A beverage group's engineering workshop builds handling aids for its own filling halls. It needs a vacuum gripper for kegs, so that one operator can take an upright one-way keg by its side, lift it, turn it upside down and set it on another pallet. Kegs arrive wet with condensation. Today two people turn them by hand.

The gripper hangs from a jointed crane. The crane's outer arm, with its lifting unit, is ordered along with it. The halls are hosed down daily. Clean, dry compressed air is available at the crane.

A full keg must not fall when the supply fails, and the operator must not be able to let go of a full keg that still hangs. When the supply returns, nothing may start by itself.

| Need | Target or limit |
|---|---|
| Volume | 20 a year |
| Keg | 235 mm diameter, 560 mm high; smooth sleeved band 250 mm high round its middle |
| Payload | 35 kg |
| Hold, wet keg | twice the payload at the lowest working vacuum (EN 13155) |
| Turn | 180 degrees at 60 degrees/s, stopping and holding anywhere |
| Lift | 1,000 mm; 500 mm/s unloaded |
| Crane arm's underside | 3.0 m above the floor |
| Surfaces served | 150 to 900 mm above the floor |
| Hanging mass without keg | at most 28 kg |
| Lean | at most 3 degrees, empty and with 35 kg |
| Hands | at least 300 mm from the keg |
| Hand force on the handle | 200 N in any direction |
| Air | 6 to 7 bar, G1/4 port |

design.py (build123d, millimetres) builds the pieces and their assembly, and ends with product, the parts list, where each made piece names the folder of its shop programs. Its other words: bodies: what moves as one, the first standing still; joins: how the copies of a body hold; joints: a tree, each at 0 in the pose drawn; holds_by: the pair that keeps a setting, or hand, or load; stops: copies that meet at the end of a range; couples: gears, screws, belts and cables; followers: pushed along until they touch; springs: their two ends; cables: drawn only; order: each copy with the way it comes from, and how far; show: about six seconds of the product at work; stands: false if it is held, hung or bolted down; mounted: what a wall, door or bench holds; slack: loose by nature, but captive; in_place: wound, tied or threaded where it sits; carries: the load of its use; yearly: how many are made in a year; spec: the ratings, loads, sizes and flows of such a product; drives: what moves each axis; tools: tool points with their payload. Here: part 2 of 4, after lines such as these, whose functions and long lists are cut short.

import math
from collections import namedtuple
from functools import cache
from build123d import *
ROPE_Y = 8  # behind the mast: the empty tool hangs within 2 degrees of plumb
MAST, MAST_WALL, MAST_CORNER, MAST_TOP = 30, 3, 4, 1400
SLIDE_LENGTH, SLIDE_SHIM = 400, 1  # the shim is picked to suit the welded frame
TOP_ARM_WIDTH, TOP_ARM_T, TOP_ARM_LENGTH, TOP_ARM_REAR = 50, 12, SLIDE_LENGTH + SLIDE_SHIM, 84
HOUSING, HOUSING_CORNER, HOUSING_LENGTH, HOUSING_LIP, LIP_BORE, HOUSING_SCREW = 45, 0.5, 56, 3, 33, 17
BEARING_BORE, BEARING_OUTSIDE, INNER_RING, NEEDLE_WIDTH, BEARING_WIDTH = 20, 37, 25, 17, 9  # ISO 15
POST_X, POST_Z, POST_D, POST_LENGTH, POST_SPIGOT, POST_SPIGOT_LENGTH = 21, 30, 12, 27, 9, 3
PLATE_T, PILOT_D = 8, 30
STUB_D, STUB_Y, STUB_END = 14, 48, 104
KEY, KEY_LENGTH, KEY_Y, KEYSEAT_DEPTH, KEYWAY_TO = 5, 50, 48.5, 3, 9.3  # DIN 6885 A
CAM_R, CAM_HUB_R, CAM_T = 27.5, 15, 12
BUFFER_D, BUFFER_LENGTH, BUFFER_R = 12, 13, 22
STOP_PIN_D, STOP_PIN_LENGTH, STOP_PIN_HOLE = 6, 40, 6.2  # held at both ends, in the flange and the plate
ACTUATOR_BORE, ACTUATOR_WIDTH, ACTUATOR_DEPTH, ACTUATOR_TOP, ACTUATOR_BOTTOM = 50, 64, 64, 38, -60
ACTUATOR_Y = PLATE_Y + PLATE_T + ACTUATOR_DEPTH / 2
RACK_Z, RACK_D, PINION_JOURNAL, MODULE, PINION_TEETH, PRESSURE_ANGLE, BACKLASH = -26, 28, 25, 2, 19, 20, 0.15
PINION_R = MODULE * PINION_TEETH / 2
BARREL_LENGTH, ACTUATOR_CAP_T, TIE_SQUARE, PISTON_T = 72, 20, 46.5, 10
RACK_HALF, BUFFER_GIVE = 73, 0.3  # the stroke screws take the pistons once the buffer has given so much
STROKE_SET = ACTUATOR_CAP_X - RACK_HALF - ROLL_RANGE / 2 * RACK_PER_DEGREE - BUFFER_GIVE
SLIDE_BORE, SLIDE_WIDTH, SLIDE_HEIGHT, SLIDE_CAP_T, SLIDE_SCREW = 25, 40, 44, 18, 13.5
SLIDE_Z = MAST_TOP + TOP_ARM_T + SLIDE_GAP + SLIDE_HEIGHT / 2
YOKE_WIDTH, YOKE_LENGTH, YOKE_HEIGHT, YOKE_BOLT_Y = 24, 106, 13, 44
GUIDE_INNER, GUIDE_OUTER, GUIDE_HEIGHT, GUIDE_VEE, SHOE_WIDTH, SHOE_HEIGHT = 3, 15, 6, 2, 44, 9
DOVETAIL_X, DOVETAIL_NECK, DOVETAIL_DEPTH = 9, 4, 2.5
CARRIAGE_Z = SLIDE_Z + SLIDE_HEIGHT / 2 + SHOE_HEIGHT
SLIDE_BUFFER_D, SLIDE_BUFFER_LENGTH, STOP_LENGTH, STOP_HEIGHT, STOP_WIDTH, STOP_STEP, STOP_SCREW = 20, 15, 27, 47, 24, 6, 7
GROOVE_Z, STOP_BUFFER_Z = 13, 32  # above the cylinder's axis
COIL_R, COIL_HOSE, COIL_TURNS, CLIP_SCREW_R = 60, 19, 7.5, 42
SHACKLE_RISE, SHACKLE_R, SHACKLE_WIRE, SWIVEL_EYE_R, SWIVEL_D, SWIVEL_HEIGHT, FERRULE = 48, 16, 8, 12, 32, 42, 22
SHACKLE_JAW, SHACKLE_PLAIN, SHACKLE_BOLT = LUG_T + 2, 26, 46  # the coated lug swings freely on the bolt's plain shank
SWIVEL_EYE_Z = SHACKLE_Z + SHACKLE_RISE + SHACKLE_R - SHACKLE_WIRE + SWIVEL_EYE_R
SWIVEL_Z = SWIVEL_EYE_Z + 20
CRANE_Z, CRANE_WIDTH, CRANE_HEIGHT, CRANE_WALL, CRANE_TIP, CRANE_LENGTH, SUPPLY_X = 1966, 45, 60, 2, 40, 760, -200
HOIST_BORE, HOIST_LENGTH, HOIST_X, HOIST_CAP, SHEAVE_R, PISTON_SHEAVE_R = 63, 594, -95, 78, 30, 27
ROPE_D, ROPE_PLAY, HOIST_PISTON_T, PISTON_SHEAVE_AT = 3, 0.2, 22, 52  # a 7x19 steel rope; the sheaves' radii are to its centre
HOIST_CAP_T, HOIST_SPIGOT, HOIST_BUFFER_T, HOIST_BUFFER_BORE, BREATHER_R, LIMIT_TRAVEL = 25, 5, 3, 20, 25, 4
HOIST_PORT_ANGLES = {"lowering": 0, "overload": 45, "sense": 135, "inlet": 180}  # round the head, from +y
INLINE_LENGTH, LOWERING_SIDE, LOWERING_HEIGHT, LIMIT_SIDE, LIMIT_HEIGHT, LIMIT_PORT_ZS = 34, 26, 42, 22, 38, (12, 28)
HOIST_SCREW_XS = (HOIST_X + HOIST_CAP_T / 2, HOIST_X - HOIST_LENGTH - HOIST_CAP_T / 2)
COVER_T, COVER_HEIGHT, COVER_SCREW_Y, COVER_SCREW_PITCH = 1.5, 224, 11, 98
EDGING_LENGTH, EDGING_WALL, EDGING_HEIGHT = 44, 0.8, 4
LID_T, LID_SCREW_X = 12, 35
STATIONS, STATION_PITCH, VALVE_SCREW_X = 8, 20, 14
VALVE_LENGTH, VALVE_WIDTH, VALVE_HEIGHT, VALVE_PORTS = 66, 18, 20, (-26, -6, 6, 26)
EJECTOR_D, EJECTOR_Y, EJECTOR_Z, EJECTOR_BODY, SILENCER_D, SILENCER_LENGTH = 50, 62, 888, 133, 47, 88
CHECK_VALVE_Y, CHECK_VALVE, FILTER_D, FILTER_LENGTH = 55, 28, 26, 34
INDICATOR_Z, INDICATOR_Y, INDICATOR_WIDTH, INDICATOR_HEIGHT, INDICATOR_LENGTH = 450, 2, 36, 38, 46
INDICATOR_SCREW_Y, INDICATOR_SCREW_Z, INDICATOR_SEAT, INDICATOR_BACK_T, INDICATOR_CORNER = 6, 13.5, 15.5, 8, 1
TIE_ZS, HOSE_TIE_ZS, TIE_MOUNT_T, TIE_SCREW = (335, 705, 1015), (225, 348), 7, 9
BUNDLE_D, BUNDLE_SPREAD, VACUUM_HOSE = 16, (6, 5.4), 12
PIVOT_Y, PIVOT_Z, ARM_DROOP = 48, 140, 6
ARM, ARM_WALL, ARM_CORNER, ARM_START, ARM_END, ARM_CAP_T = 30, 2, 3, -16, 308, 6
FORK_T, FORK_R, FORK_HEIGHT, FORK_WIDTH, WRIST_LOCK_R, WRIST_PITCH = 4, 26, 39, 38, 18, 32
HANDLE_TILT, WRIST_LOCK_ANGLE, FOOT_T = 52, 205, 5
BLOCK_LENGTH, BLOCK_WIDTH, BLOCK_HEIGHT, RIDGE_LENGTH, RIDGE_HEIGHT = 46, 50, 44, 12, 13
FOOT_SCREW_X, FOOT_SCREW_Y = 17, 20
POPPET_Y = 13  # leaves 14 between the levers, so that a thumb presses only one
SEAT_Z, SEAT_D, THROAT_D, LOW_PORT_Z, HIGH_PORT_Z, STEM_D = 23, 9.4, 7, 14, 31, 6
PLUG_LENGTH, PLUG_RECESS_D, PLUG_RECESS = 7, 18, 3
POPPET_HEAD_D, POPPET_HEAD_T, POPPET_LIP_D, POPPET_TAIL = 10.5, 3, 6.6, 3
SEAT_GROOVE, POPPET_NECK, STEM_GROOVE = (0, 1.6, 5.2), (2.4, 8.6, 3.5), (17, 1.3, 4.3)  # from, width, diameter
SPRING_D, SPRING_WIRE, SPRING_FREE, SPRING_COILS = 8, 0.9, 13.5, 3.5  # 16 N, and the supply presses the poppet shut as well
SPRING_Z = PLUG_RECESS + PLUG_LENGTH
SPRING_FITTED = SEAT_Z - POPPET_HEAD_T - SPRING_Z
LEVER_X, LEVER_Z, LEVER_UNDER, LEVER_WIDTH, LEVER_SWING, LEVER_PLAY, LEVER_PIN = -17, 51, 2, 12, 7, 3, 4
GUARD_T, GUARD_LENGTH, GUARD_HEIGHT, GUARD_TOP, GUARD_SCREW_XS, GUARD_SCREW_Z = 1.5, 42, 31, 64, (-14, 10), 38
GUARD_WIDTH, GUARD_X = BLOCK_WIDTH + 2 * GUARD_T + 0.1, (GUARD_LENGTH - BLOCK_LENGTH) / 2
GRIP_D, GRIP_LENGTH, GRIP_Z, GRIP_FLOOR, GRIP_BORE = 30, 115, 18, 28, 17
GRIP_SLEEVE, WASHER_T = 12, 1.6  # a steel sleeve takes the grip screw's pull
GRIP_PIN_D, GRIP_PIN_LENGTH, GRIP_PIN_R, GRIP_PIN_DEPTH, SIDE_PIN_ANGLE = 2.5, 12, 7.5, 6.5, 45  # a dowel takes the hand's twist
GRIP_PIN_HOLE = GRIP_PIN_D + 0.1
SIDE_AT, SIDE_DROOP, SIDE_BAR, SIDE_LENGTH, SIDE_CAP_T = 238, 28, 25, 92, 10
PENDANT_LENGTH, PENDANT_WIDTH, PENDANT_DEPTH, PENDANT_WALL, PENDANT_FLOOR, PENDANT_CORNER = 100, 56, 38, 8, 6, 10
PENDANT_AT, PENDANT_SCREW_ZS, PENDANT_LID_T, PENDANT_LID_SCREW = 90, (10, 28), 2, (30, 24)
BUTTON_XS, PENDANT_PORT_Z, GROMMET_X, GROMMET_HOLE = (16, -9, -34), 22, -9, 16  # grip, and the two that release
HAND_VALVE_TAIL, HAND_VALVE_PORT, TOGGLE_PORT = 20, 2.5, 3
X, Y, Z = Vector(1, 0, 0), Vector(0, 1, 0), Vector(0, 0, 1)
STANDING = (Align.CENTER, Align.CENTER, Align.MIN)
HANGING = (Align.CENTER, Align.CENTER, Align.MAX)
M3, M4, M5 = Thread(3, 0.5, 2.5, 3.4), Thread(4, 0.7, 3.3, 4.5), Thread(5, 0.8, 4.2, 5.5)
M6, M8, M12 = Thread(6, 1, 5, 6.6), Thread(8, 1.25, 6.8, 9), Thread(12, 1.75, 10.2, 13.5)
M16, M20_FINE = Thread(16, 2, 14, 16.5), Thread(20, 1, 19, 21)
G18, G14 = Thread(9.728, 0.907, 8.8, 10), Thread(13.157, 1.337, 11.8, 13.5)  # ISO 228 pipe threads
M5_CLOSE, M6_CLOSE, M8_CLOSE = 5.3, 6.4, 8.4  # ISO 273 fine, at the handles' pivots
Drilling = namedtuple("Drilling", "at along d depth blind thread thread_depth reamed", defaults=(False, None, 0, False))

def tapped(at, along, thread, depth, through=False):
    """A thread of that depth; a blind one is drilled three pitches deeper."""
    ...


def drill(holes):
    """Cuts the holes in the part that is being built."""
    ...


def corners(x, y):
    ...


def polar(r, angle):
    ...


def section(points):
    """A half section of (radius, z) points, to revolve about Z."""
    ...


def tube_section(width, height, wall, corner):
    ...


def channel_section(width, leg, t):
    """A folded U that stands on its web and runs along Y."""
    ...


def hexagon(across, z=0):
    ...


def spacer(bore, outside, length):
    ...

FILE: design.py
def make_fork_plate():
    """The arc of holes sets the control handle's angle. The pair is welded 0.3 wide of the tongue, and the bolt springs it shut."""
    first = WRIST_LOCK_ANGLE + HANDLE_TILT - ARM_DROOP
    with BuildPart() as part:
        with BuildSketch():
            with BuildLine():
                Polyline((FORK_R, 0), (FORK_WIDTH / 2, FORK_HEIGHT), (-FORK_WIDTH / 2, FORK_HEIGHT), (-FORK_R, 0))
                ThreePointArc((-FORK_R, 0), (0, -FORK_R), (FORK_R, 0))
            make_face()
            Circle(M8_CLOSE / 2, mode=Mode.SUBTRACT)
            with Locations([polar(WRIST_LOCK_R, first + k * WRIST_PITCH) for k in range(-2, 4)]):
                Circle(5.4 / 2, mode=Mode.SUBTRACT)
        extrude(amount=FORK_T, dir=Z)
    return part.part


FOOT_SCREWS = corners(FOOT_SCREW_X, FOOT_SCREW_Y)


def make_handle_foot():
    with BuildPart() as part:
        with BuildSketch():
            RectangleRounded(BLOCK_LENGTH + 2, BLOCK_WIDTH + 4, 3)
            with Locations(FOOT_SCREWS):
                Circle(5 / 2, mode=Mode.SUBTRACT)
        extrude(amount=FOOT_T)
    return part.part


# ================================================================ control handle
POPPET_YS = (POPPET_Y, -POPPET_Y)
BLOCK_PORTS = [(-BLOCK_LENGTH / 2, y, z) for z in (LOW_PORT_Z, HIGH_PORT_Z) for y in POPPET_YS]
BLOCK_RECESSES = [Drilling((0, y, 0), Z, PLUG_RECESS_D, PLUG_RECESS) for y in POPPET_YS]  # the plugs' collars seat and seal here
BLOCK_CHAMBERS = [Drilling((0, y, 0), Z, G14.core, SEAT_Z, False, G14, SPRING_Z + 1.5) for y in POPPET_YS]
BLOCK_THROATS = [Drilling((0, y, 0), Z, THROAT_D, HIGH_PORT_Z + 3, True) for y in POPPET_YS]  # the stem's seal passes the port clear of its edge
BLOCK_GUIDES = [Drilling((0, y, 0), Z, STEM_D, BLOCK_HEIGHT, reamed=True) for y in POPPET_YS]
BLOCK_FOOT_HOLES = [tapped((x, y, 0), Z, M4, 9) for x, y in FOOT_SCREWS]
BLOCK_SIDE_HOLES = [
    *[tapped(at, X, G18, 8) for at in BLOCK_PORTS],
    *[Drilling(at, X, 4, BLOCK_LENGTH / 2) for at in BLOCK_PORTS],
    tapped((BLOCK_LENGTH / 2, 0, GRIP_Z), -X, M8, 13),
    Drilling((BLOCK_LENGTH / 2, 0, GRIP_Z + GRIP_PIN_R), -X, GRIP_PIN_HOLE, GRIP_PIN_DEPTH, True),
    *[tapped((x, s * BLOCK_WIDTH / 2, GUARD_SCREW_Z), -Y * s, M3, 7) for x in GUARD_SCREW_XS for s in (1, -1)],
    Drilling((LEVER_X, -BLOCK_WIDTH / 2, LEVER_Z), Y, LEVER_PIN, BLOCK_WIDTH, reamed=True)]
LEVER_SLOT = LEVER_WIDTH + 0.4


def make_control_block():
    """Two poppet valves on conical seats: one feeds the hoist, the other pilots its lowering valve. Neither holds the load."""
    with BuildPart() as part:
        Box(BLOCK_LENGTH, BLOCK_WIDTH, BLOCK_HEIGHT, align=STANDING)
        with BuildSketch(Plane.XY.offset(BLOCK_HEIGHT)):
            with Locations((LEVER_X, 0)):
                Rectangle(RIDGE_LENGTH, BLOCK_WIDTH)
            with Locations([(LEVER_X, y) for y in POPPET_YS]):
                Rectangle(RIDGE_LENGTH, LEVER_SLOT, mode=Mode.SUBTRACT)
        extrude(amount=RIDGE_HEIGHT)
        drill(BLOCK_RECESSES + BLOCK_CHAMBERS + BLOCK_THROATS + BLOCK_GUIDES + BLOCK_FOOT_HOLES + BLOCK_SIDE_HOLES)
        with Locations([(0, y, SEAT_Z) for y in POPPET_YS]):
            Cone(SEAT_D / 2, 0, SEAT_D / 2, align=STANDING, mode=Mode.SUBTRACT)
    return part.part


STEM_FIT, STEM_TOP, POPPET_BOTTOM = STEM_D - 0.05, LEVER_Z - LEVER_UNDER - SEAT_Z, -POPPET_HEAD_T - POPPET_TAIL
POPPET_SECTION = [
    (0, POPPET_BOTTOM), (STEM_D / 2 - 0.4, POPPET_BOTTOM), (STEM_D / 2, POPPET_BOTTOM + 0.4), (STEM_D / 2, -POPPET_HEAD_T),
    (POPPET_HEAD_D / 2, -POPPET_HEAD_T), (POPPET_HEAD_D / 2, 0), (POPPET_LIP_D / 2, 0), (POPPET_LIP_D / 2, POPPET_NECK[0]), (STEM_FIT / 2, POPPET_NECK[0]),
    (STEM_FIT / 2, STEM_TOP - 1), (STEM_FIT / 2 - 1, STEM_TOP), (0, STEM_TOP)]
POPPET_GROOVES = [SEAT_GROOVE, POPPET_NECK, STEM_GROOVE]


def make_poppet():
    """The seat's O-ring is stretched into a groove between head and lip. The head stops on the chamber's floor, which limits the squeeze to a fifth."""
    with BuildPart() as part:
        revolve(section(POPPET_SECTION), Axis.Z)
        for start, width, d in POPPET_GROOVES:
            with BuildSketch(Plane.XY.offset(start)):
                Circle(POPPET_HEAD_D / 2)
                Circle(d / 2, mode=Mode.SUBTRACT)
            extrude(amount=width, mode=Mode.SUBTRACT)
    return part.part


def make_poppet_spring():
    with BuildPart() as part:
        Cylinder(SPRING_D / 2, SPRING_FITTED, align=STANDING)
        Cylinder(SPRING_D / 2 - SPRING_WIRE, SPRING_FITTED, align=STANDING, mode=Mode.SUBTRACT)
    return part.part


LEVER_HOLES = [Drilling((0, 0, LEVER_WIDTH), -Z, LEVER_PIN + 0.1, LEVER_WIDTH, reamed=True)]


def lever_outline():
    toe = BLOCK_HEIGHT - LEVER_Z + 6 * math.sin(math.radians(LEVER_PLAY))
    with BuildSketch() as sketch:
        Polygon((-6, toe), (-3, toe), (9, -LEVER_UNDER), (48, -LEVER_UNDER), (66, -7), (67, -3), (48, 3), (0, 5), (-6, 4), align=None)
        fillet(sketch.vertices().filter_by(lambda v: 5 < v.X < 50), 20)
        fillet(sketch.vertices().filter_by(lambda v: v.X > 60 or v.X < -5 and v.Y > 0), 1.5)
    return sketch.sketch


def make_lever():
    """It rests on its poppet; the toe has play over the block, so that the poppet always seats."""
    with BuildPart() as part:
        extrude(lever_outline(), LEVER_WIDTH)
        drill(LEVER_HOLES)
    return part.part


GUARD_CUTS = [(x - GUARD_X, GUARD_TOP - GUARD_SCREW_Z, M3.clear) for x in GUARD_SCREW_XS]


def make_lever_guard():
    """Shields the levers from knocks, and shuts in their pin."""
    with BuildPart() as part:
        extrude(channel_section(GUARD_WIDTH, GUARD_HEIGHT, GUARD_T), GUARD_LENGTH / 2, both=True)
        drill([Drilling((-GUARD_WIDTH / 2, y, z), X, d, GUARD_WIDTH) for y, z, d in GUARD_CUTS])
    return part.part


GRIP_OUTSIDE = [(11.5, 0), (12.5, 1), (12.5, 12), (14, 50), (14, 70), (13, 96), (GRIP_D / 2, 104), (GRIP_D / 2, GRIP_LENGTH - 4), (GRIP_D / 2 - 4, GRIP_LENGTH)]
GRIP_KEYWAY = GRIP_PIN_R + GRIP_PIN_HOLE / 2  # its reach from the axis


def make_grip():
    """The dowel lies in a keyway that opens into the sleeve's bore, so that no thin web of acetal is left beside it."""
    with BuildPart() as part:
        revolve(section([(GRIP_SLEEVE / 2, 0), *GRIP_OUTSIDE, (GRIP_BORE / 2, GRIP_LENGTH), (GRIP_BORE / 2, GRIP_FLOOR), (GRIP_SLEEVE / 2, GRIP_FLOOR)]), Axis.Z)
        with BuildSketch():
            with Locations((GRIP_KEYWAY / 2, 0)):
                SlotOverall(GRIP_KEYWAY, GRIP_PIN_HOLE)
        extrude(amount=GRIP_PIN_DEPTH, mode=Mode.SUBTRACT)
    return part.part


# ================================================================ side handle
SIDE_BAR_HOLES = [Drilling((-SIDE_BAR / 2, 0, PENDANT_AT - z), X, M5.clear, ARM_WALL) for z in PENDANT_SCREW_ZS]
SIDE_BAR_ACCESS = [Drilling((SIDE_BAR / 2, 0, PENDANT_AT - z), -X, 9.5, ARM_WALL) for z in PENDANT_SCREW_ZS]  # the screws' heads pass, and clamp one wall
SIDE_CAP_HOLES = [
    tapped((0, 0, SIDE_CAP_T), -Z, M8, SIDE_CAP_T, True),
    Drilling((*polar(GRIP_PIN_R, SIDE_PIN_ANGLE), SIDE_CAP_T), -Z, GRIP_PIN_HOLE, GRIP_PIN_DEPTH, True)]


def make_side_bar():
    with BuildPart() as part:
        extrude(Pos(0, 0, -SIDE_BAR) * tube_section(SIDE_BAR, SIDE_BAR, ARM_WALL, ARM_CORNER), SIDE_LENGTH + SIDE_BAR)
        split(bisect_by=Plane((0, 0, 0), z_dir=(0, *polar(1, 90 - SIDE_DROOP))))
        drill(SIDE_BAR_HOLES + SIDE_BAR_ACCESS)
    return part.part


def make_side_cap():
    with BuildPart() as part:
        with BuildSketch():
            RectangleRounded(SIDE_BAR, SIDE_BAR, ARM_CORNER)
        extrude(amount=SIDE_CAP_T)
        drill(SIDE_CAP_HOLES)
    return part.part


PENDANT_LID_SCREWS = corners(*PENDANT_LID_SCREW)
PENDANT_POCKET = (PENDANT_LENGTH - 2 * PENDANT_WALL, PENDANT_WIDTH - 2 * PENDANT_WALL, 8)  # length, width, corner
PENDANT_TOP_HOLES = [tapped((x, y, PENDANT_DEPTH), -Z, M3, 8) for x, y in PENDANT_LID_SCREWS]
PENDANT_FLOOR_HOLES = [tapped((x, 0, 0), Z, G14, PENDANT_FLOOR, True) for x in BUTTON_XS]
PENDANT_SIDE_HOLES = [
    tapped((PENDANT_LENGTH / 2, 0, PENDANT_PORT_Z), -X, G14, PENDANT_WALL, True),
    *[tapped((0, PENDANT_WIDTH / 2, z), -Y, M5, PENDANT_WALL, True) for z in PENDANT_SCREW_ZS]]


def pendant_outline():
    with BuildSketch() as sketch:
        Rectangle(PENDANT_LENGTH, PENDANT_WIDTH)
        chamfer(sketch.vertices(), PENDANT_CORNER)
    return sketch.sketch


def make_button_box():
    with BuildPart() as part:
        extrude(pendant_outline(), PENDANT_DEPTH)
        with BuildSketch(Plane.XY.offset(PENDANT_FLOOR)):
            RectangleRounded(*PENDANT_POCKET)
        extrude(amount=PENDANT_DEPTH, mode=Mode.SUBTRACT)
        drill(PENDANT_TOP_HOLES + PENDANT_FLOOR_HOLES + PENDANT_SIDE_HOLES)
    return part.part


def make_button_lid():
    with BuildPart() as part:
        extrude(pendant_outline(), PENDANT_LID_T)
        drill([Drilling((x, y, 0), Z, M3.clear, PENDANT_LID_T) for x, y in PENDANT_LID_SCREWS])
        drill([Drilling((GROMMET_X, 0, 0), Z, GROMMET_HOLE, PENDANT_LID_T)])
    return part.part


# ================================================================ bought: rotary actuator (z along the spindle, or along the rack)
ACTUATOR_HOLES = [Drilling((x, y, -ACTUATOR_DEPTH / 2), Z, M6.d, 15, thread=M6, thread_depth=15) for x, y in corners(POST_X, POST_Z)]
TIE_SCREWS, TIE_SEAT = corners(TIE_SQUARE / 2, TIE_SQUARE / 2), ACTUATOR_CAP_T - 7
BARREL_HOLES = [Drilling((x, y, BARREL_LENGTH), -Z, M8.d, 18, thread=M8, thread_depth=18) for x, y in TIE_SCREWS]
STROKE_HOLE = Drilling((0, 0, 0), Z, M12.d, ACTUATOR_CAP_T, thread=M12, thread_depth=ACTUATOR_CAP_T)
ACTUATOR_PORT = Drilling((0, 32, ACTUATOR_CAP_T / 2), -Y, G18.d, 9, thread=G18, thread_depth=9)


def make_actuator_body():
    with BuildPart() as part:
        with BuildSketch() as outline:
            with Locations((0, -ACTUATOR_TOP)):
                Rectangle(ACTUATOR_WIDTH, ACTUATOR_TOP - ACTUATOR_BOTTOM, align=(Align.CENTER, Align.MIN))
            chamfer(outline.vertices().group_by(Axis.Y)[0], 6)
        extrude(amount=ACTUATOR_DEPTH / 2, both=True)
        Cylinder(PILOT_D / 2 - 0.02, ACTUATOR_DEPTH + 6)
        Cylinder(PINION_JOURNAL / 2 + 0.02, ACTUATOR_DEPTH + 6, mode=Mode.SUBTRACT)
        Cylinder(PINION_R + 1.25 * MODULE, RACK_D + 0.2, mode=Mode.SUBTRACT)
        with Locations((0, -RACK_Z, 0)):
            Cylinder(RACK_D / 2 + 0.05, ACTUATOR_WIDTH, rotation=(0, 90, 0), mode=Mode.SUBTRACT)
        drill(ACTUATOR_HOLES)
    return part.part


def lobed_square(waist, lobe):
    with BuildSketch() as sketch:
        Circle(waist)
        with Locations(TIE_SCREWS):
            Circle(lobe)
    return sketch.sketch


def make_actuator_barrel():
    with BuildPart() as part:
        extrude(lobed_square(29, 7.5), BARREL_LENGTH)
        Cylinder(ACTUATOR_BORE / 2, BARREL_LENGTH, align=STANDING, mode=Mode.SUBTRACT)
        drill(BARREL_HOLES)
    return part.part


def make_actuator_cap():
    """Die-cast, with a flute between ribs in each side but the port's."""
    with BuildPart() as part:
        with BuildSketch():
            RectangleRounded(64, 64, 8)
            with PolarLocations(35, 3, start_angle=180, angular_range=270):
                Circle(6, mode=Mode.SUBTRACT)
            with Locations(corners(34, 15), corners(15, 34)):
                Circle(4, mode=Mode.SUBTRACT)
        extrude(amount=ACTUATOR_CAP_T)
        with BuildSketch(Plane.XY.offset(ACTUATOR_CAP_T)):
            with Locations(corners(TIE_SQUARE / 2 + 4, TIE_SQUARE / 2 + 4)):
                RectangleRounded(25, 25, 8)
        extrude(amount=TIE_SEAT - ACTUATOR_CAP_T, mode=Mode.SUBTRACT)
        drill([ACTUATOR_PORT, STROKE_HOLE, *[Drilling((x, y, 0), Z, 8.4, TIE_SEAT) for x, y in TIE_SCREWS]])
    return part.part


def make_end_cap_screw():
    with BuildPart() as part:
        Cylinder(7, 7, align=STANDING)
        Cylinder(M8.d / 2, TIE_SEAT + 14, align=HANGING)
        extrude(hexagon(6, 2), 5, mode=Mode.SUBTRACT)
    return part.part


def make_stroke_screw():
    """With its lock nut; it trims the end of the turn."""
    with BuildPart() as part:
        Cylinder(M12.d / 2, ACTUATOR_CAP_T + 11, align=STANDING)
        Cylinder(M12.core / 2, STROKE_SET, align=HANGING)
        extrude(hexagon(20, ACTUATOR_CAP_T), 7)
        extrude(hexagon(5, ACTUATOR_CAP_T + 7), 4, mode=Mode.SUBTRACT)
    return part.part


def pinion_outline():
    base, root, tip = PINION_R * math.cos(math.radians(PRESSURE_ANGLE)), PINION_R - 1.25 * MODULE, PINION_R + MODULE

    def involute(r):
        return math.degrees(math.sqrt((r / base) ** 2 - 1) - math.acos(base / r))

    half = 90 / PINION_TEETH - math.degrees(BACKLASH / 2 / PINION_R) + involute(PINION_R)
    with BuildSketch() as tooth:
        with BuildLine():
            for s in (1, -1):
                ThreePointArc(*[polar(r, s * (half - involute(r))) for r in (base, PINION_R, tip)])
            Polyline(polar(base, half), (0, 0), polar(base, -half))
            Line(polar(tip, half - involute(tip)), polar(tip, involute(tip) - half))
        make_face()
    with BuildSketch() as sketch:
        Circle(root)
        with PolarLocations(0, PINION_TEETH, start_angle=180):
            add(tooth.sketch)
    return sketch.sketch


def make_pinion():
    nose = STUB_Y + CAM_T + 0.2 - ACTUATOR_Y
    with BuildPart() as part:
        with Locations((0, 0, nose)):
            Cylinder(PINION_JOURNAL / 2, ACTUATOR_DEPTH / 2 + 3 - nose, align=STANDING)
        extrude(pinion_outline(), RACK_D / 2, both=True)
        with BuildSketch(Plane.XY.offset(nose)):
            Circle(STUB_D / 2)
            Rectangle(KEYWAY_TO, KEY, align=(Align.MAX, Align.CENTER))
        extrude(amount=STUB_END + 3 - ACTUATOR_Y - nose, mode=Mode.SUBTRACT)
    return part.part


def make_rack():
    """With a piston at each end."""
    line, pitch, slope = -RACK_Z - PINION_R, math.pi * MODULE, math.tan(math.radians(PRESSURE_ANGLE))
    flank = [(line + h, pitch / 4 + h * slope) for h in (-1.25 * MODULE, MODULE)]
    with BuildPart() as part:
        Cylinder(RACK_D / 2, 2 * RACK_HALF)
        with Locations((0, line + MODULE, 0)):
            Box(RACK_D, RACK_D, 2 * (RACK_HALF - PISTON_T), align=(Align.CENTER, Align.MIN, Align.CENTER), mode=Mode.SUBTRACT)
        with BuildSketch(Plane.YZ):
            with GridLocations(0, pitch, 1, 15):
                Polygon(*[(y, -z) for y, z in flank], *flank[::-1], align=None)
        extrude(amount=RACK_D / 2, both=True, mode=Mode.SUBTRACT)
        with Locations([(0, 0, s * (RACK_HALF - PISTON_T / 2)) for s in (1, -1)]):
            Cylinder(ACTUATOR_BORE / 2 - 0.05, PISTON_T)
    return part.part


def make_inner_ring():
    return spacer(BEARING_BORE, INNER_RING, BEARING_WIDTH)


def make_needle_inner_ring():
    return spacer(BEARING_BORE, INNER_RING, NEEDLE_WIDTH)


def outer_ring(width):
    """With its balls or needles, and seals."""
    r, lip, R = INNER_RING / 2 + 0.03, LIP_BORE / 2 - 0.5, BEARING_OUTSIDE / 2
    with BuildPart() as part:
        revolve(section([(r, 0.3), (lip, 0.3), (lip, 0), (R, 0), (R, width), (lip, width), (lip, width - 0.3), (r, width - 0.3)]), Axis.Z)
    return part.part


def make_outer_ring():
    return outer_ring(BEARING_WIDTH)


def make_needle_outer_ring():
    return outer_ring(NEEDLE_WIDTH)


def make_locknut():
    """Slotted, with a nylon ring."""
    with BuildPart() as part:
        revolve(section([(M20_FINE.d / 2, 0), (13.5, 0), (16, 1), (16, 6.6), (13.5, 6.6), (13.5, 9.6), (M20_FINE.d / 2, 9.6)]), Axis.Z)
        with PolarLocations(16, 4):
            Box(4.4, 5, 6.6, align=STANDING, mode=Mode.SUBTRACT)
    return part.part


def make_key():
    with BuildPart() as part:
        with BuildSketch():
            SlotOverall(KEY_LENGTH, KEY)
        extrude(amount=KEY)
    return part.part


def make_roll_buffer():
    return spacer(STOP_PIN_D, BUFFER_D, BUFFER_LENGTH)


# ================================================================ bought: rodless cylinder (z along the top arm, y up)
SLIDE_BARREL = SLIDE_LENGTH - 2 * SLIDE_CAP_T
SLIDE_CAP_HOLES = [
    *[Drilling((x, y, SLIDE_CAP_T), -Z, M5.d, 13, thread=M5, thread_depth=13) for x, y in corners(SLIDE_SCREW, SLIDE_SCREW)],
    *[Drilling((s * SLIDE_WIDTH / 2, 0, SLIDE_CAP_T / 2), -X * s, G18.d, 9, thread=G18, thread_depth=9) for s in (1, -1)]]
SLOT_NUT_HOLES = [Drilling((0, s * STOP_SCREW, 0), Z, M4.d, 4, thread=M4, thread_depth=4) for s in (1, -1)]


def dovetail(side):
    """The foot of a guide rail, and its groove in the barrel."""
    top, neck, sole = SLIDE_HEIGHT / 2, DOVETAIL_NECK / 2, DOVETAIL_NECK / 2 + DOVETAIL_DEPTH / 2
    return [(side * DOVETAIL_X + x, y) for x, y in ((-neck, top), (-sole, top - DOVETAIL_DEPTH), (sole, top - DOVETAIL_DEPTH), (neck, top))]


def make_slide_barrel():
    with BuildPart() as part:
        with BuildSketch() as outline:
            Rectangle(SLIDE_WIDTH, SLIDE_HEIGHT)
            chamfer(outline.vertices(), 2)
            Circle(SLIDE_BORE / 2, mode=Mode.SUBTRACT)
            Rectangle(4, SLIDE_HEIGHT, align=(Align.CENTER, Align.MIN), mode=Mode.SUBTRACT)
            with Locations(corners(SLIDE_WIDTH / 2 - 4.5, GROOVE_Z)):
                Rectangle(5, 9, mode=Mode.SUBTRACT)
            with Locations(corners(SLIDE_WIDTH / 2 - 1, GROOVE_Z)):
                Rectangle(2, 4.4, mode=Mode.SUBTRACT)
            for side in (1, -1):
                Polygon(*dovetail(side), align=None, mode=Mode.SUBTRACT)
        extrude(amount=SLIDE_BARREL)
    return part.part


def make_slide_cap():
    with BuildPart() as part:
        with BuildSketch():
            RectangleRounded(SLIDE_WIDTH, SLIDE_HEIGHT, 2)
        extrude(amount=SLIDE_CAP_T)
        drill(SLIDE_CAP_HOLES)
    return part.part


def guide_side(gap):
    """The outer side of a guide rail, from foot to top, with the vee that the balls run in."""
    x, foot, middle = GUIDE_OUTER + gap, SLIDE_HEIGHT / 2, (SLIDE_HEIGHT + GUIDE_HEIGHT) / 2
    return [(x, foot), (x, middle - GUIDE_VEE), (x - GUIDE_VEE, middle), (x, middle + GUIDE_VEE), (x, foot + GUIDE_HEIGHT + gap)]


def make_slide_rail():
    """One is let in on each side of the barrel's slot, between the end caps."""
    with BuildPart() as part:
        with BuildSketch():
            Polygon((GUIDE_INNER, SLIDE_HEIGHT / 2), *dovetail(1), *guide_side(0), (GUIDE_INNER, SLIDE_HEIGHT / 2 + GUIDE_HEIGHT), align=None)
        extrude(amount=SLIDE_BARREL / 2, both=True)
    return part.part


def make_slide_carriage():
    """Piston, yoke and guide shoe. The shoe hangs the load on the rails, and the piston only pushes; its balls are left out"""
    top = CARRIAGE_Z - SLIDE_Z
    with BuildPart() as part:
        with BuildSketch():
            with Locations((0, top)):
                Rectangle(SHOE_WIDTH, SHOE_HEIGHT - 0.5, align=(Align.CENTER, Align.MAX))
                Rectangle(YOKE_WIDTH, YOKE_HEIGHT, align=(Align.CENTER, Align.MIN))
            Polygon(*guide_side(0.05), *[(-x, y) for x, y in guide_side(0.05)[::-1]], align=None, mode=Mode.SUBTRACT)
        extrude(amount=YOKE_LENGTH / 2, both=True)
        Cylinder(SLIDE_BORE / 2 - 0.2, 2 * (TOP_ARM_REAR - SLIDE_CAP_T - ROPE_Y))
        Box(3, top, 70, align=(Align.CENTER, Align.MIN, Align.CENTER))
        drill([Drilling((-YOKE_WIDTH / 2, top + YOKE_HEIGHT / 2, z), X, M6.clear, YOKE_WIDTH) for z in (YOKE_BOLT_Y, -YOKE_BOLT_Y)])
    return part.part


def make_slot_nut():
    with BuildPart() as part:
        Box(8.6, STOP_LENGTH, 4, align=STANDING)
        drill(SLOT_NUT_HOLES)
    return part.part


def make_slide_buffer():
    with BuildPart() as part:
        Cylinder(SLIDE_BUFFER_D / 2, SLIDE_BUFFER_LENGTH, align=STANDING)
        fillet(part.edges().sort_by(Axis.Z)[-1], 2)
        Cylinder(M6.d / 2, 10, align=HANGING)
    return part.part

# ================================================================ bought: suspension and hoist
def make_shackle():
    cheek = (SHACKLE_JAW + SHACKLE_WIRE) / 2
    with BuildPart() as part:
        with BuildLine(Plane.YZ) as bow:
            Polyline((cheek, 9), (cheek, 14), (SHACKLE_R, SHACKLE_RISE))
            ThreePointArc((SHACKLE_R, SHACKLE_RISE), (0, SHACKLE_RISE + SHACKLE_R), (-SHACKLE_R, SHACKLE_RISE))
            Polyline((-SHACKLE_R, SHACKLE_RISE), (-cheek, 14), (-cheek, 9))
            fillet(bow.vertices().filter_by(lambda v: 10 < v.Y <= SHACKLE_RISE), 10)
        with BuildSketch(Plane((0, cheek, 9))):
            Circle(SHACKLE_WIRE / 2 - 0.1)
        sweep(path=bow.wire())
        with Locations([Plane((0, y, 0), z_dir=Y) for y in (cheek, -cheek)]):
            Cylinder(12, SHACKLE_WIRE)
            Cylinder(6.1, SHACKLE_WIRE, mode=Mode.SUBTRACT)
    return part.part


def make_shackle_bolt():
    with BuildPart() as part:
        Cylinder(M12.d / 2, SHACKLE_BOLT, align=HANGING)
        chamfer(part.edges().sort_by(Axis.Z)[0], 0.6)
        extrude(hexagon(18), 7.5)
    return part.part


def make_swivel_eye():
    """Its head rests on the thrust bearing in the swivel's body."""
    foot = SWIVEL_Z - SWIVEL_EYE_Z
    with BuildPart() as part:
        Torus(SWIVEL_EYE_R, SHACKLE_WIRE / 2 + 0.1, rotation=(90, 0, 0))
        revolve(section([(0, SWIVEL_EYE_R - 1), (7, SWIVEL_EYE_R - 1), (9, foot - 0.5), (6, foot - 0.5), (6, foot + 14), (11, foot + 14), (11, foot + 22), (0, foot + 22)]), Axis.Z)
    return part.part


def make_swivel_body():
    R = SWIVEL_D / 2
    with BuildPart() as part:
        revolve(section([(6.05, 0), (R - 2, 0), (R, 2), (R, SWIVEL_HEIGHT - 6), (6, SWIVEL_HEIGHT), (5, SWIVEL_HEIGHT + FERRULE), (0, SWIVEL_HEIGHT + FERRULE),
                         (0, 22.2), (11.1, 22.2), (11.1, 14), (6.05, 14)]), Axis.Z)
    return part.part


def make_coil_clip():
    """A P-clip; its origin is under its screw."""
    with BuildPart() as part:
        with BuildSketch(Plane.XZ):
            with Locations((-6, 0)):
                Rectangle(COIL_R - CLIP_SCREW_R + 6, 2, align=(Align.MIN, Align.MIN))
            with Locations((COIL_R - CLIP_SCREW_R, 2 + COIL_HOSE / 2)):
                Circle(COIL_HOSE / 2 + 1.8)
                Circle(COIL_HOSE / 2 + 0.3, mode=Mode.SUBTRACT)
        extrude(amount=5, both=True)
        drill([Drilling((0, 0, 0), Z, M4.clear, 2)])
    return part.part


SUPPLY_PORT = Drilling((SUPPLY_X, -CRANE_WIDTH / 2 - 14, CRANE_HEIGHT / 2), Y, G14.d, 11, thread=G14, thread_depth=11)
CRANE_CLIP_HOLE = Drilling((-CLIP_SCREW_R, 0, 0), Z, M4.d, 8, thread=M4, thread_depth=8)


def make_crane_arm():
    """The crane brings its air to the port on the side, through a lockable shut-off valve and a filter regulator."""
    with BuildPart() as part:
        extrude(Plane.YZ.offset(CRANE_TIP) * Pos(0, CRANE_HEIGHT / 2) * tube_section(CRANE_WIDTH, CRANE_HEIGHT, CRANE_WALL, 4), -CRANE_LENGTH)
        with Locations(Plane(SUPPLY_PORT.at, z_dir=Y)):
            Cylinder(12, 15, align=STANDING)
        with Locations(CRANE_CLIP_HOLE.at):
            Cylinder(4, 8, align=STANDING)
        drill([Drilling((0, 0, 0), Z, 12, CRANE_HEIGHT), SUPPLY_PORT, CRANE_CLIP_HOLE])
        drill([Drilling((x, 0, 0), Z, d, depth) for x in HOIST_SCREW_XS for d, depth in ((M8.clear, CRANE_HEIGHT), (15, CRANE_WALL))])
    return part.part


SHEAVE_CENTRE = (-SHEAVE_R, 0, PISTON_SHEAVE_R - SHEAVE_R)
HOIST_HEAD_HOLE = Drilling((HOIST_SCREW_XS[0], 0, -HOIST_CAP / 2), Z, M8.d, 14, thread=M8, thread_depth=14)
HOIST_PORTS = {
    name: Drilling((HOIST_SCREW_XS[0], *polar(HOIST_CAP / 2, angle)), Vector(0, *polar(-1, angle)), thread.d, 11, thread=thread, thread_depth=11)
    for name, angle in HOIST_PORT_ANGLES.items() for thread in [G18 if name == "sense" else G14]}
LIMIT_HOLE = Drilling((0, 0, HOIST_CAP_T), -Z, G14.d, 11, thread=G14, thread_depth=11)
BREATHER_HOLE = Drilling((0, BREATHER_R, HOIST_CAP_T), -Z, G18.d, 9, thread=G18, thread_depth=9)
HOIST_CAP_HOLE = Drilling((0, -HOIST_CAP / 2, HOIST_CAP_T / 2), Y, M8.d, 14, thread=M8, thread_depth=14)


def make_hoist_head():
    """Seals the rope, and houses the sheave that turns it down."""
    with BuildPart() as part:
        with BuildSketch(Plane.XZ) as side:
            with Locations((HOIST_X, 0)):
                Rectangle(12 - HOIST_X, HOIST_CAP, align=(Align.MIN, Align.CENTER))
            fillet(side.vertices().group_by(Axis.X)[-1].sort_by(Axis.Y)[-1], 40)
        extrude(amount=CRANE_WIDTH / 2 - 4, both=True)
        with Locations(Plane.YZ.offset(HOIST_X)):
            Cylinder(HOIST_CAP / 2 - 0.5, HOIST_CAP_T, align=STANDING)
            Cylinder(HOIST_BORE / 2, HOIST_SPIGOT, align=HANGING)
        for hole in HOIST_PORTS.values():
            with Locations(Plane(hole.at, z_dir=hole.along)):
                Cylinder(10, 5, align=STANDING)
            drill([hole, Drilling(hole.at, hole.along, 7, 18), Drilling(Vector(hole.at) + hole.along * 16, -X, 8, HOIST_CAP_T)])
        drill([Drilling((-SHEAVE_R, -6, SHEAVE_CENTRE[2]), Y, 2 * SHEAVE_R + 8, 12), Drilling((0, 0, -HOIST_CAP / 2), Z, 8, HOIST_CAP / 2), HOIST_HEAD_HOLE,
               Drilling((-SHEAVE_R, 0, PISTON_SHEAVE_R), -X, ROPE_D + 1, HOIST_SPIGOT - HOIST_X - SHEAVE_R)])
        with Locations(SHEAVE_CENTRE):  # the sheave goes in from below
            Box(2 * SHEAVE_R + 8, 12, HOIST_CAP / 2, align=HANGING, mode=Mode.SUBTRACT)
        with Locations(Plane(SHEAVE_CENTRE, z_dir=Y)):
            Cylinder(6, 12)
    return part.part


def make_rope_sheave():
    tread = SHEAVE_R - ROPE_D / 2 - ROPE_PLAY
    with BuildPart() as part:
        revolve(section([(6, -5), (tread, -5), (tread, 5), (6, 5)]), Axis.Z)
    return part.part


def make_hoist_barrel():
    return spacer(HOIST_BORE, HOIST_BORE + 5, HOIST_LENGTH)


def make_hoist_cap():
    with BuildPart() as part:
        Cylinder(HOIST_CAP / 2 - 0.5, HOIST_CAP_T, align=STANDING)
        Cylinder(HOIST_BORE / 2, HOIST_SPIGOT - HOIST_BUFFER_T, align=HANGING)
        Cylinder(HOIST_BUFFER_BORE / 2, HOIST_SPIGOT - 1, align=HANGING)
        Box(CRANE_WIDTH - 8, HOIST_CAP / 2, HOIST_CAP_T, align=(Align.CENTER, Align.MAX, Align.MIN))
        drill([HOIST_CAP_HOLE, LIMIT_HOLE, BREATHER_HOLE])
        drill([Drilling(hole.at, -Z, 7, HOIST_CAP_T + HOIST_SPIGOT) for hole in (LIMIT_HOLE, BREATHER_HOLE)])
    return part.part


def make_hoist_buffer():
    """Stretched over the cap's boss."""
    return spacer(HOIST_BUFFER_BORE, 42, HOIST_BUFFER_T)


def make_hoist_piston():
    """With the sheave that doubles its stroke."""
    with BuildPart() as part:
        Cylinder(HOIST_BORE / 2 - 0.05, HOIST_PISTON_T, align=STANDING)
        with Locations((7, 0, 0), (-7, 0, 0)):
            Box(5, 24, PISTON_SHEAVE_AT + 12, align=STANDING)
        with Locations(Plane((0, 0, PISTON_SHEAVE_AT), z_dir=X)):
            Cylinder(PISTON_SHEAVE_R - ROPE_D / 2 - ROPE_PLAY, 9)
    return part.part


# ================================================================ bought: pneumatics (a fitting stands on its port's face)
ELBOW_RISE, ELBOW_REACH, THROTTLE_RISE, THROTTLE_REACH, UNION_LENGTH = 14, 21, 11, 22, 16


def elbow(thread, tube, shank=7, bore=None):
    r = tube / 2 + 2
    with BuildPart() as part:
        Cylinder(thread.d / 2, shank, align=HANGING)
        extrude(hexagon(round(thread.d) + 3), 5)
        Cylinder(r - 1, ELBOW_RISE, align=STANDING)
        with Locations(Plane((-r, 0, ELBOW_RISE), z_dir=X)):
            Cylinder(r, ELBOW_REACH + r, align=STANDING)
        drill([Drilling((0, 0, -shank), Z, bore or tube - 3, shank + ELBOW_RISE), Drilling((ELBOW_REACH, 0, ELBOW_RISE), -X, tube, ELBOW_REACH + tube / 2)])
    return part.part


def make_vacuum_elbow():
    return elbow(G14, VACUUM_HOSE)


def make_line_elbow():
    return elbow(G14, 8)


def make_sensing_elbow():
    """Its orifice limits the air that a torn sensing hose lets into the cups."""
    return elbow(G14, 8, bore=1)


def bulkhead(tube):
    """It takes a tube at both ends."""
    with BuildPart() as part:
        add(elbow(G14, tube, LID_T + 2, bore=max(tube - 3, 3)))
        drill([Drilling((0, 0, -LID_T - 2), Z, tube, 12)])
    return part.part


def make_bulkhead_elbow():
    return bulkhead(8)


def make_slide_bulkhead():
    return bulkhead(6)


def make_signal_bulkhead():
    return bulkhead(4)


def make_air_elbow():
    return elbow(G18, 6, 6)


def make_signal_elbow():
    return elbow(G18, 4, 6, bore=3)


def make_sense_restrictor():
    return elbow(G18, 4, 6, bore=1)


TEE_HEIGHT = 27
TEE_PORT = Drilling((0, 0, TEE_HEIGHT), -Z, G18.d, 8, thread=G18, thread_depth=8)


def make_pilot_tee():
    """The throttle in its end bleeds the pilot line when the down lever is let go."""
    with BuildPart() as part:
        add(make_signal_elbow())
        extrude(hexagon(13, ELBOW_RISE + 3), TEE_HEIGHT - ELBOW_RISE - 3)
        drill([TEE_PORT, Drilling(TEE_PORT.at, -Z, 3, TEE_HEIGHT - ELBOW_RISE)])
    return part.part


INLET_PORT, RESIDUAL_PORT = (Drilling((0, 0, INLINE_LENGTH), -Z, thread.d, 9, thread=thread, thread_depth=9) for thread in (G14, G18))
LOWERING_PORT = Drilling((LOWERING_SIDE / 2, 0, 15), -X, G14.d, 10, thread=G14, thread_depth=10)


def inline_valve(port):
    """A spring-loaded poppet in a hexagon body."""
    with BuildPart() as part:
        Cylinder(G14.d / 2, 8, align=HANGING)
        extrude(hexagon(17), INLINE_LENGTH)
        drill([port, Drilling((0, 0, -8), Z, 6, INLINE_LENGTH + 8)])
    return part.part


def make_hoist_check_valve():
    return inline_valve(INLET_PORT)


def make_residual_valve():
    return inline_valve(RESIDUAL_PORT)


def make_lowering_valve():
    """Shut by its spring, and opened by pilot air at the top."""
    with BuildPart() as part:
        Cylinder(G14.d / 2, 8, align=HANGING)
        with BuildSketch():
            RectangleRounded(LOWERING_SIDE, LOWERING_SIDE, 4)
        extrude(amount=LOWERING_HEIGHT - 4)
        Cylinder(4.5, LOWERING_HEIGHT, align=STANDING)
        drill([LOWERING_PORT, Drilling((0, 0, -8), Z, 7, 27), Drilling((0, 0, LOWERING_HEIGHT), -Z, 4, 10)])
    return part.part


def relief_valve(thread, shank, across, height):
    with BuildPart() as part:
        Cylinder(thread.d / 2, shank, align=HANGING)
        extrude(hexagon(across), height / 4)
        Cylinder(across / 2 - 0.5, height, align=STANDING)
        drill([Drilling((0, 0, -shank), Z, thread.d / 2, shank + height / 2), Drilling((-across / 2, 0, height / 2), X, thread.d / 3, across)])
    return part.part


def make_overload_valve():
    return relief_valve(G14, 8, 17, 40)


def make_sink_relief():
    return relief_valve(M5, 4, 9, 18)


LIMIT_PLUNGER_D, LIMIT_PLUNGER_TIP = 6, -HOIST_CAP_T - HOIST_SPIGOT - LIMIT_TRAVEL


def make_limit_valve():
    """Screws into the hoist's cap; the piston presses its plunger, and shuts off the lifting air."""
    with BuildPart() as part:
        Cylinder(G14.d / 2, 8, align=HANGING)
        Box(LIMIT_SIDE, LIMIT_SIDE, LIMIT_HEIGHT, align=STANDING)
        drill([Drilling((0, 0, -8), Z, LIMIT_PLUNGER_D + 0.06, 8 + LIMIT_PORT_ZS[0] + LIMIT_TRAVEL)])
        drill([Drilling((LIMIT_SIDE / 2, 0, z), -X, 8, 7) for z in LIMIT_PORT_ZS])
    return part.part


def make_limit_plunger():
    return dowel(LIMIT_PLUNGER_D, LIMIT_PORT_ZS[0] - LIMIT_PLUNGER_TIP)


def union(tube):
    with BuildPart() as part:
        Cylinder(G18.d / 2, 6, align=HANGING)
        extrude(hexagon(13), 7)
        Cylinder(tube / 2 + 2, UNION_LENGTH, align=STANDING)
        drill([Drilling((0, 0, UNION_LENGTH), -Z, tube, 12), Drilling((0, 0, -6), Z, tube - 2, UNION_LENGTH)])
    return part.part


def make_supply_union():
    return union(8)


def make_signal_union():
    return union(4)


def make_throttle():
    with BuildPart() as part:
        revolve(section([(2, -6), (G18.d / 2, -6), (G18.d / 2, 0), (7, 0), (7, 18), (2, 18), (2, 26), (4, 26), (4, 30), (0, 30), (0, 14), (2, 14)]), Axis.Z)
        extrude(hexagon(12, 18), 4)
        with Locations(Plane((4, 0, THROTTLE_RISE), z_dir=X)):
            Cylinder(5.5, THROTTLE_REACH - 4, align=STANDING)
        drill([Drilling((THROTTLE_REACH, 0, THROTTLE_RISE), -X, 6, THROTTLE_REACH)])
    return part.part


def make_silencer():
    with BuildPart() as part:
        Cylinder(G18.d / 2, 6, align=HANGING)
        extrude(hexagon(13), 4)
        Cone(5.5, 4, 15, align=STANDING)
        drill([Drilling((0, 0, -6), Z, 5, 16)])
    return part.part


def make_gallery_plug():
    with BuildPart() as part:
        Cylinder(G18.d / 2, PLUG_LENGTH, align=HANGING)
        extrude(hexagon(5), -4, mode=Mode.SUBTRACT)
    return part.part


def make_valve_plug():
    """Its collar holds an O-ring, and sets the spring's length."""
    collar = PLUG_RECESS - 0.5
    with BuildPart() as part:
        Cylinder(G14.d / 2, PLUG_LENGTH, align=HANGING)
        Cylinder(PLUG_RECESS_D / 2 - 0.5, collar, align=STANDING)
        extrude(hexagon(6, collar), -5, mode=Mode.SUBTRACT)
    return part.part


VALVE_TUBES = {  # station by station from the top, the tube that each of the four ports takes; 0 where there is none
    "slide": (4, 6, 6, 4), "load": (0, 0, 4, 4), "set-down": (4, 4, 0, 4), "sink": (0, 0, 4, 4),
    "regulator": (0, 0, 6, 4), "vacuum": (6, 6, 0, 4), "roll": (4, 6, 6, 4), "grip": (4, 4, 6, 4)}
SINK_PORT = Drilling((VALVE_PORTS[1], 0, VALVE_HEIGHT), -Z, M5.d, 6, thread=M5, thread_depth=6)


def valve_body(name, head):
    """A manifold valve with push-in ports on top, and a pilot, diaphragm or knob of that diameter at one end."""
    with BuildPart() as part:
        Box(VALVE_LENGTH, VALVE_WIDTH, VALVE_HEIGHT, align=STANDING)
        with Locations(Plane((VALVE_LENGTH / 2, 0, VALVE_HEIGHT / 2 + 1), z_dir=X)):
            Cylinder(head / 2, 10, align=STANDING)
        for x, tube in zip(VALVE_PORTS, VALVE_TUBES[name]):
            if tube:
                with Locations((x, 0, VALVE_HEIGHT)):
                    Cylinder(tube / 2 + 1.8, 3, align=STANDING)
                drill([Drilling((x, 0, VALVE_HEIGHT + 3), -Z, tube, 10)])
        drill([Drilling((x, 0, 0), Z, M3.clear, VALVE_HEIGHT) for x in (VALVE_SCREW_X, -VALVE_SCREW_X)] + [Drilling((0, 0, 0), Z, 4, 8)])
    return part.part


def make_pilot_valve():
    return valve_body("slide", 12)


def make_grip_valve():
    return valve_body("grip", 12)


def make_load_valve():
    return valve_body("load", 19)


def make_set_down_valve():
    return valve_body("set-down", 19)


def make_sink_valve():
    """It takes no supply, and blanks its station's outlet."""
    with BuildPart() as part:
        add(valve_body("sink", 19))
        drill([SINK_PORT])
    return part.part


def make_vacuum_valve():
    return valve_body("vacuum", 19)


def make_regulator():
    return valve_body("regulator", 17)


EJECTOR_PORTS = [
    Drilling((0, CHECK_VALVE_Y - EJECTOR_Y, 0), Z, G14.d, 11, thread=G14, thread_depth=11),
    Drilling((EJECTOR_D / 2, 0, 9), -X, G18.d, 9, thread=G18, thread_depth=9)]
CHECK_VALVE_PORTS = [
    Drilling((0, 0, -CHECK_VALVE), Z, G14.d, 10, thread=G14, thread_depth=10),
    Drilling((0, -CHECK_VALVE / 2, -12), Y, G18.d, 8, thread=G18, thread_depth=8)]


def make_ejector():
    """A multistage nozzle cartridge in a ribbed round body, with its silencer on top."""
    top = EJECTOR_BODY + SILENCER_LENGTH
    with BuildPart() as part:
        Cylinder(EJECTOR_D / 2, EJECTOR_BODY, align=STANDING)
        Cylinder(SILENCER_D / 2, top, align=STANDING)
        fillet(part.edges().sort_by(Axis.Z)[-1], 4)
        with BuildSketch(Plane.XY.offset(34)):
            with PolarLocations(EJECTOR_D / 2, 12):
                Circle(1.5)
        extrude(amount=50, mode=Mode.SUBTRACT)
        with Locations((EJECTOR_D / 2 - 3, 0, 9)):
            Box(6, 16, 16)
        revolve(section([(0, 6), (3, 6), (1, 26), (3, 46), (2, 56), (5, 90), (4, 98), (8, EJECTOR_BODY), (10, EJECTOR_BODY), (10, top), (0, top)]), Axis.Z, mode=Mode.SUBTRACT)
        drill(EJECTOR_PORTS)
    return part.part


def make_check_valve():
    """Holds the vacuum if the air fails; pilot air at its side port lifts it, and the cups vent through the idle ejector."""
    with BuildPart() as part:
        with BuildSketch():
            RectangleRounded(CHECK_VALVE, CHECK_VALVE, 5)
        extrude(amount=-CHECK_VALVE)
        Cylinder(G14.d / 2, 8, align=STANDING)
        drill([*CHECK_VALVE_PORTS, Drilling((0, 0, 8), -Z, 8, CHECK_VALVE)])
    return part.part


def make_vacuum_filter():
    with BuildPart() as part:
        revolve(section([(4, 8), (G14.d / 2, 8), (G14.d / 2, 0), (FILTER_D / 2, 0), (FILTER_D / 2, 8 - FILTER_LENGTH), (8, 6 - FILTER_LENGTH), (8, -FILTER_LENGTH),
                         (VACUUM_HOSE / 2, -FILTER_LENGTH), (VACUUM_HOSE / 2, 10 - FILTER_LENGTH), (10, 12 - FILTER_LENGTH), (10, -4), (4, -4)]), Axis.Z)
    return part.part


def make_hose_clamp():
    """A worm-drive band round mast and ejector."""
    R, c = EJECTOR_D / 2, MAST / 2 - MAST_CORNER
    lean = math.degrees(math.asin((R - MAST_CORNER) / math.hypot(c, EJECTOR_Y + c)) - math.atan2(c, EJECTOR_Y + c))
    nx, ny = polar(1, -lean)
    with BuildPart() as part:
        for grow, mode in ((0.7, Mode.ADD), (0, Mode.SUBTRACT)):
            r, big = MAST_CORNER + grow, R + grow
            with BuildSketch():
                with BuildLine():
                    Line((-c, -c - r), (c, -c - r))
                    RadiusArc((c, -c - r), (c + r * nx, -c + r * ny), -r)
                    Line((c + r * nx, -c + r * ny), (big * nx, EJECTOR_Y + big * ny))
                    ThreePointArc((big * nx, EJECTOR_Y + big * ny), (0, EJECTOR_Y + big), (-big * nx, EJECTOR_Y + big * ny))
                    Line((-big * nx, EJECTOR_Y + big * ny), (-c - r * nx, -c + r * ny))
                    RadiusArc((-c - r * nx, -c + r * ny), (-c, -c - r), -r)
                make_face()
            extrude(amount=6, both=True, mode=mode)
        with Locations(Plane((-R * nx, EJECTOR_Y + R * ny, 0), x_dir=(-ny, -nx, 0), z_dir=(-nx, ny, 0))):
            with Locations((22, 0, 0.3)):
                Box(16, 14, 9, align=STANDING)
            with Locations((33, 0, 5.5)):
                Cylinder(3.5, 7, rotation=(0, 90, 0))
    return part.part


INDICATOR_SHANK = INDICATOR_LENGTH + INDICATOR_BACK_T


def make_indicator():
    with BuildPart() as part:
        revolve(section([(2, -INDICATOR_SHANK), (M16.d / 2, -INDICATOR_SHANK), (M16.d / 2, 0), (14, 0), (14, 5), (12, 7), (0, 7), (0, -40), (2, -40)]), Axis.Z)
    return part.part


def make_indicator_lens():
    with BuildPart() as part:
        Cylinder(9, 4, align=STANDING)
        fillet(part.edges().sort_by(Axis.Z)[-1], 3.5)
    return part.part


BUTTON_PORTS, TOGGLE_PORTS = [(HAND_VALVE_PORT, 0), (-HAND_VALVE_PORT, 0)], [polar(TOGGLE_PORT, angle) for angle in (0, 120, 240)]


def hand_valve(ports):
    """A cartridge that screws into the button box."""
    with BuildPart() as part:
        Cylinder(G14.d / 2, 9, align=HANGING)
        Cylinder(5.8, HAND_VALVE_TAIL, align=HANGING)
        extrude(hexagon(19), 4)
        Cylinder(9, 8, align=STANDING)
        drill([Drilling((x, y, -HAND_VALVE_TAIL), Z, 4, 9) for x, y in ports])
    return part.part


def make_button_valve():
    return hand_valve(BUTTON_PORTS)


def make_toggle_valve():
    return hand_valve(TOGGLE_PORTS)


def make_release_valve():
    """Its shroud stands 2 above the button, which only a finger tip reaches."""
    with BuildPart() as part:
        add(hand_valve(BUTTON_PORTS))
        with BuildSketch(Plane.XY.offset(8)):
            Circle(9)
            Circle(8, mode=Mode.SUBTRACT)
        extrude(amount=7)
    return part.part


def make_button():
    with BuildPart() as part:
        Cylinder(7.5, 5, align=STANDING)
        fillet(part.edges().sort_by(Axis.Z)[-1], 2)
    return part.part


def make_toggle():
    """Cranked; it springs back to the middle."""
    with BuildPart() as part:
        Cylinder(5, 4, align=STANDING)
        with Locations(Plane((0, 0, 3), z_dir=(1, 0, 0.8))):
            Cone(2, 3.5, 24, align=STANDING)
    return part.part


def make_grommet():
    with BuildPart() as part:
        revolve(section([(6.5, 2), (11, 2), (11, 0), (GROMMET_HOLE / 2, 0), (GROMMET_HOLE / 2, -PENDANT_LID_T), (9.5, -PENDANT_LID_T), (8, -PENDANT_LID_T - 2), (6.5, -PENDANT_LID_T - 2)]), Axis.Z)
    return part.part


def make_edge_grommet():
    """The box is open below, to drain and exhaust; this keeps the bundles from chafing on the cover's edge."""
    with BuildPart() as part:
        with Locations((0, 0, -EDGING_WALL)):
            Box(COVER_T + 2 * EDGING_WALL, EDGING_LENGTH, EDGING_HEIGHT, align=STANDING)
        Box(COVER_T, EDGING_LENGTH, EDGING_HEIGHT, align=STANDING, mode=Mode.SUBTRACT)
    return part.part


def tie(straight, d, turn, centre):
    """A cable tie on its screw-on saddle; x runs up the mast."""
    with BuildPart() as part:
        with BuildSketch(Plane.YZ):
            with Locations((0, centre)):
                SlotOverall(straight + d + 2.4, d + 2.4, rotation=turn)
            Rectangle(10, centre, align=(Align.CENTER, Align.MIN))
            with Locations((0, centre)):
                SlotOverall(straight + d, d, rotation=turn, mode=Mode.SUBTRACT)
        extrude(amount=2.4, both=True)
        with BuildSketch():
            with Locations((3, 0)):
                RectangleRounded(22, 15, 2)
        extrude(amount=TIE_MOUNT_T)
        drill([Drilling((TIE_SCREW, 0, 0), Z, M3.clear, TIE_MOUNT_T), Drilling((TIE_SCREW, 0, TIE_MOUNT_T), -Z, 6.2, 4)])
    return part.part


BUNDLE_X = -(MAST / 2 + TIE_MOUNT_T + BUNDLE_SPREAD[0] + BUNDLE_D / 2 + 1)
HOSE_X = MAST / 2 + TIE_MOUNT_T + VACUUM_HOSE / 2 + 1


def make_bundle_tie():
    return tie(2 * math.hypot(*BUNDLE_SPREAD), BUNDLE_D + 0.6, math.degrees(math.atan2(*BUNDLE_SPREAD)), -BUNDLE_X - MAST / 2)


def make_hose_tie():
    return tie(0.5, VACUUM_HOSE + 0.6, 0, HOSE_X - MAST / 2)


def o_ring(bore, cord):
    with BuildPart() as part:
        Torus((bore + cord) / 2, cord / 2)
    return part.part


# ================================================================ bought: standard fasteners
CAP_HEADS = {3: (5.5, 2.5), 4: (7, 3), 5: (8.5, 4), 6: (10, 5), 8: (13, 6)}  # head, key
BUTTON_HEADS = {3: (5.7, 1.65, 2), 4: (7.6, 2.2, 2.5)}  # head, height, key
HEX_HEADS = {8: (13, 5.3)}  # across flats, height
NUTS = {5: (8, 4.7, 6.2), 6: (10, 5.2, 7), 8: (13, 6.8, 9.2), 12: (18, 10.8, 14.4)}  # across flats, hexagon, overall
# Screws that clamp thin metal stretch too little to stay tight. Each has a ribbed conical washer, the size of its head, drawn pressed flat
LOCK_WASHERS = {3: (3.2, 5.5, 0.45), 4: (4.3, 7, 0.5), 5: (5.3, 9, 0.6), 6: (6.4, 10, 0.7)}  # bore, outside, thickness
FASTENERS = {  # screws that have no locking nut or washer go in with medium threadlocker
    "Flange screw": "ISO4762 M5x16", "Actuator screw": "ISO4762 M6x55",
    "Carrier screw": "ISO4762 M6x35", "Cup screw": "ISO4762 M6x25",
    "Cylinder screw": "ISO4762 M5x16", "Carriage screw": "ISO4762 M6x45", "Coil plate screw": "ISO4762 M6x16", "Stop screw": "ISO4762 M4x30",
    "Hoist screw": "ISO4762 M8x12", "Clip screw": "ISO7380 M4x6", "Shackle nut": "ISO7040 M12",
    "Box screw": "ISO4762 M5x10", "Manifold screw": "ISO7380 M4x10", "Lid screw": "ISO7380 M4x10", "Cover screw": "ISO7380 M4x8", "Valve screw": "ISO4762 M3x25",
    "Saddle screw": "ISO4762 M3x16", "Indicator screw": "ISO4762 M3x20", "Tie screw": "ISO7380 M3x6",
    "Clamp screw": "ISO4762 M5x45", "Pivot bolt": "ISO4017 M8x55", "Pivot nut": "ISO7040 M8", "Lock screw": "ISO4762 M6x50", "Lock nut": "ISO7040 M6",
    "Wrist bolt": "ISO4017 M8x30", "Wrist lock screw": "ISO4762 M5x25", "Wrist lock nut": "ISO7040 M5",
    "Foot screw": "ISO4762 M4x12", "Guard screw": "ISO7380 M3x8", "Grip screw": "ISO4762 M8x40", "Button box screw": "ISO4762 M5x10", "Button lid screw": "ISO7380 M3x8"}


@cache
def fastener(name):
    standard, size = FASTENERS[name].split(" M")
    d, length = (int(v) for v in (size + "x0").split("x")[:2])
    with BuildPart() as part:
        if standard == "ISO7040":
            across, high, overall = NUTS[d]
            extrude(hexagon(across), high)
            Cylinder(across * 0.47, overall, align=STANDING)
            Cylinder(d / 2, overall, align=STANDING, mode=Mode.SUBTRACT)
        else:
            Cylinder(d / 2, length, align=HANGING)
            chamfer(part.edges().sort_by(Axis.Z)[0], min(0.12 * d, 0.6))
            if standard == "ISO4762":
                head, key = CAP_HEADS[d]
                Cylinder(head / 2, d, align=STANDING)
                chamfer(part.edges().sort_by(Axis.Z)[-1], d / 12)
                extrude(hexagon(key, d), -0.55 * d, mode=Mode.SUBTRACT)
            elif standard == "ISO7380":
                head, high, key = BUTTON_HEADS[d]
                revolve(section([(0, 0), (head / 2, 0), (head / 2, 0.15 * high), (0.45 * head, 0.4 * high), (0.23 * head, high), (0, high)]), Axis.Z)
                extrude(hexagon(key, high), -0.6 * high, mode=Mode.SUBTRACT)
            else:
                extrude(hexagon(HEX_HEADS[d][0]), HEX_HEADS[d][1])
    return part.part


@cache
def lock_washer(d):
    bore, outside, t = LOCK_WASHERS[d]
    with BuildPart() as part:
        Cylinder(outside / 2, t, align=STANDING)
        Cylinder(bore / 2, t, align=STANDING, mode=Mode.SUBTRACT)
    return part.part


def on_washer(seat, d):
    """The place of a screw whose lock washer lies on that seat."""
    return seat * Pos(0, 0, LOCK_WASHERS[d][2])
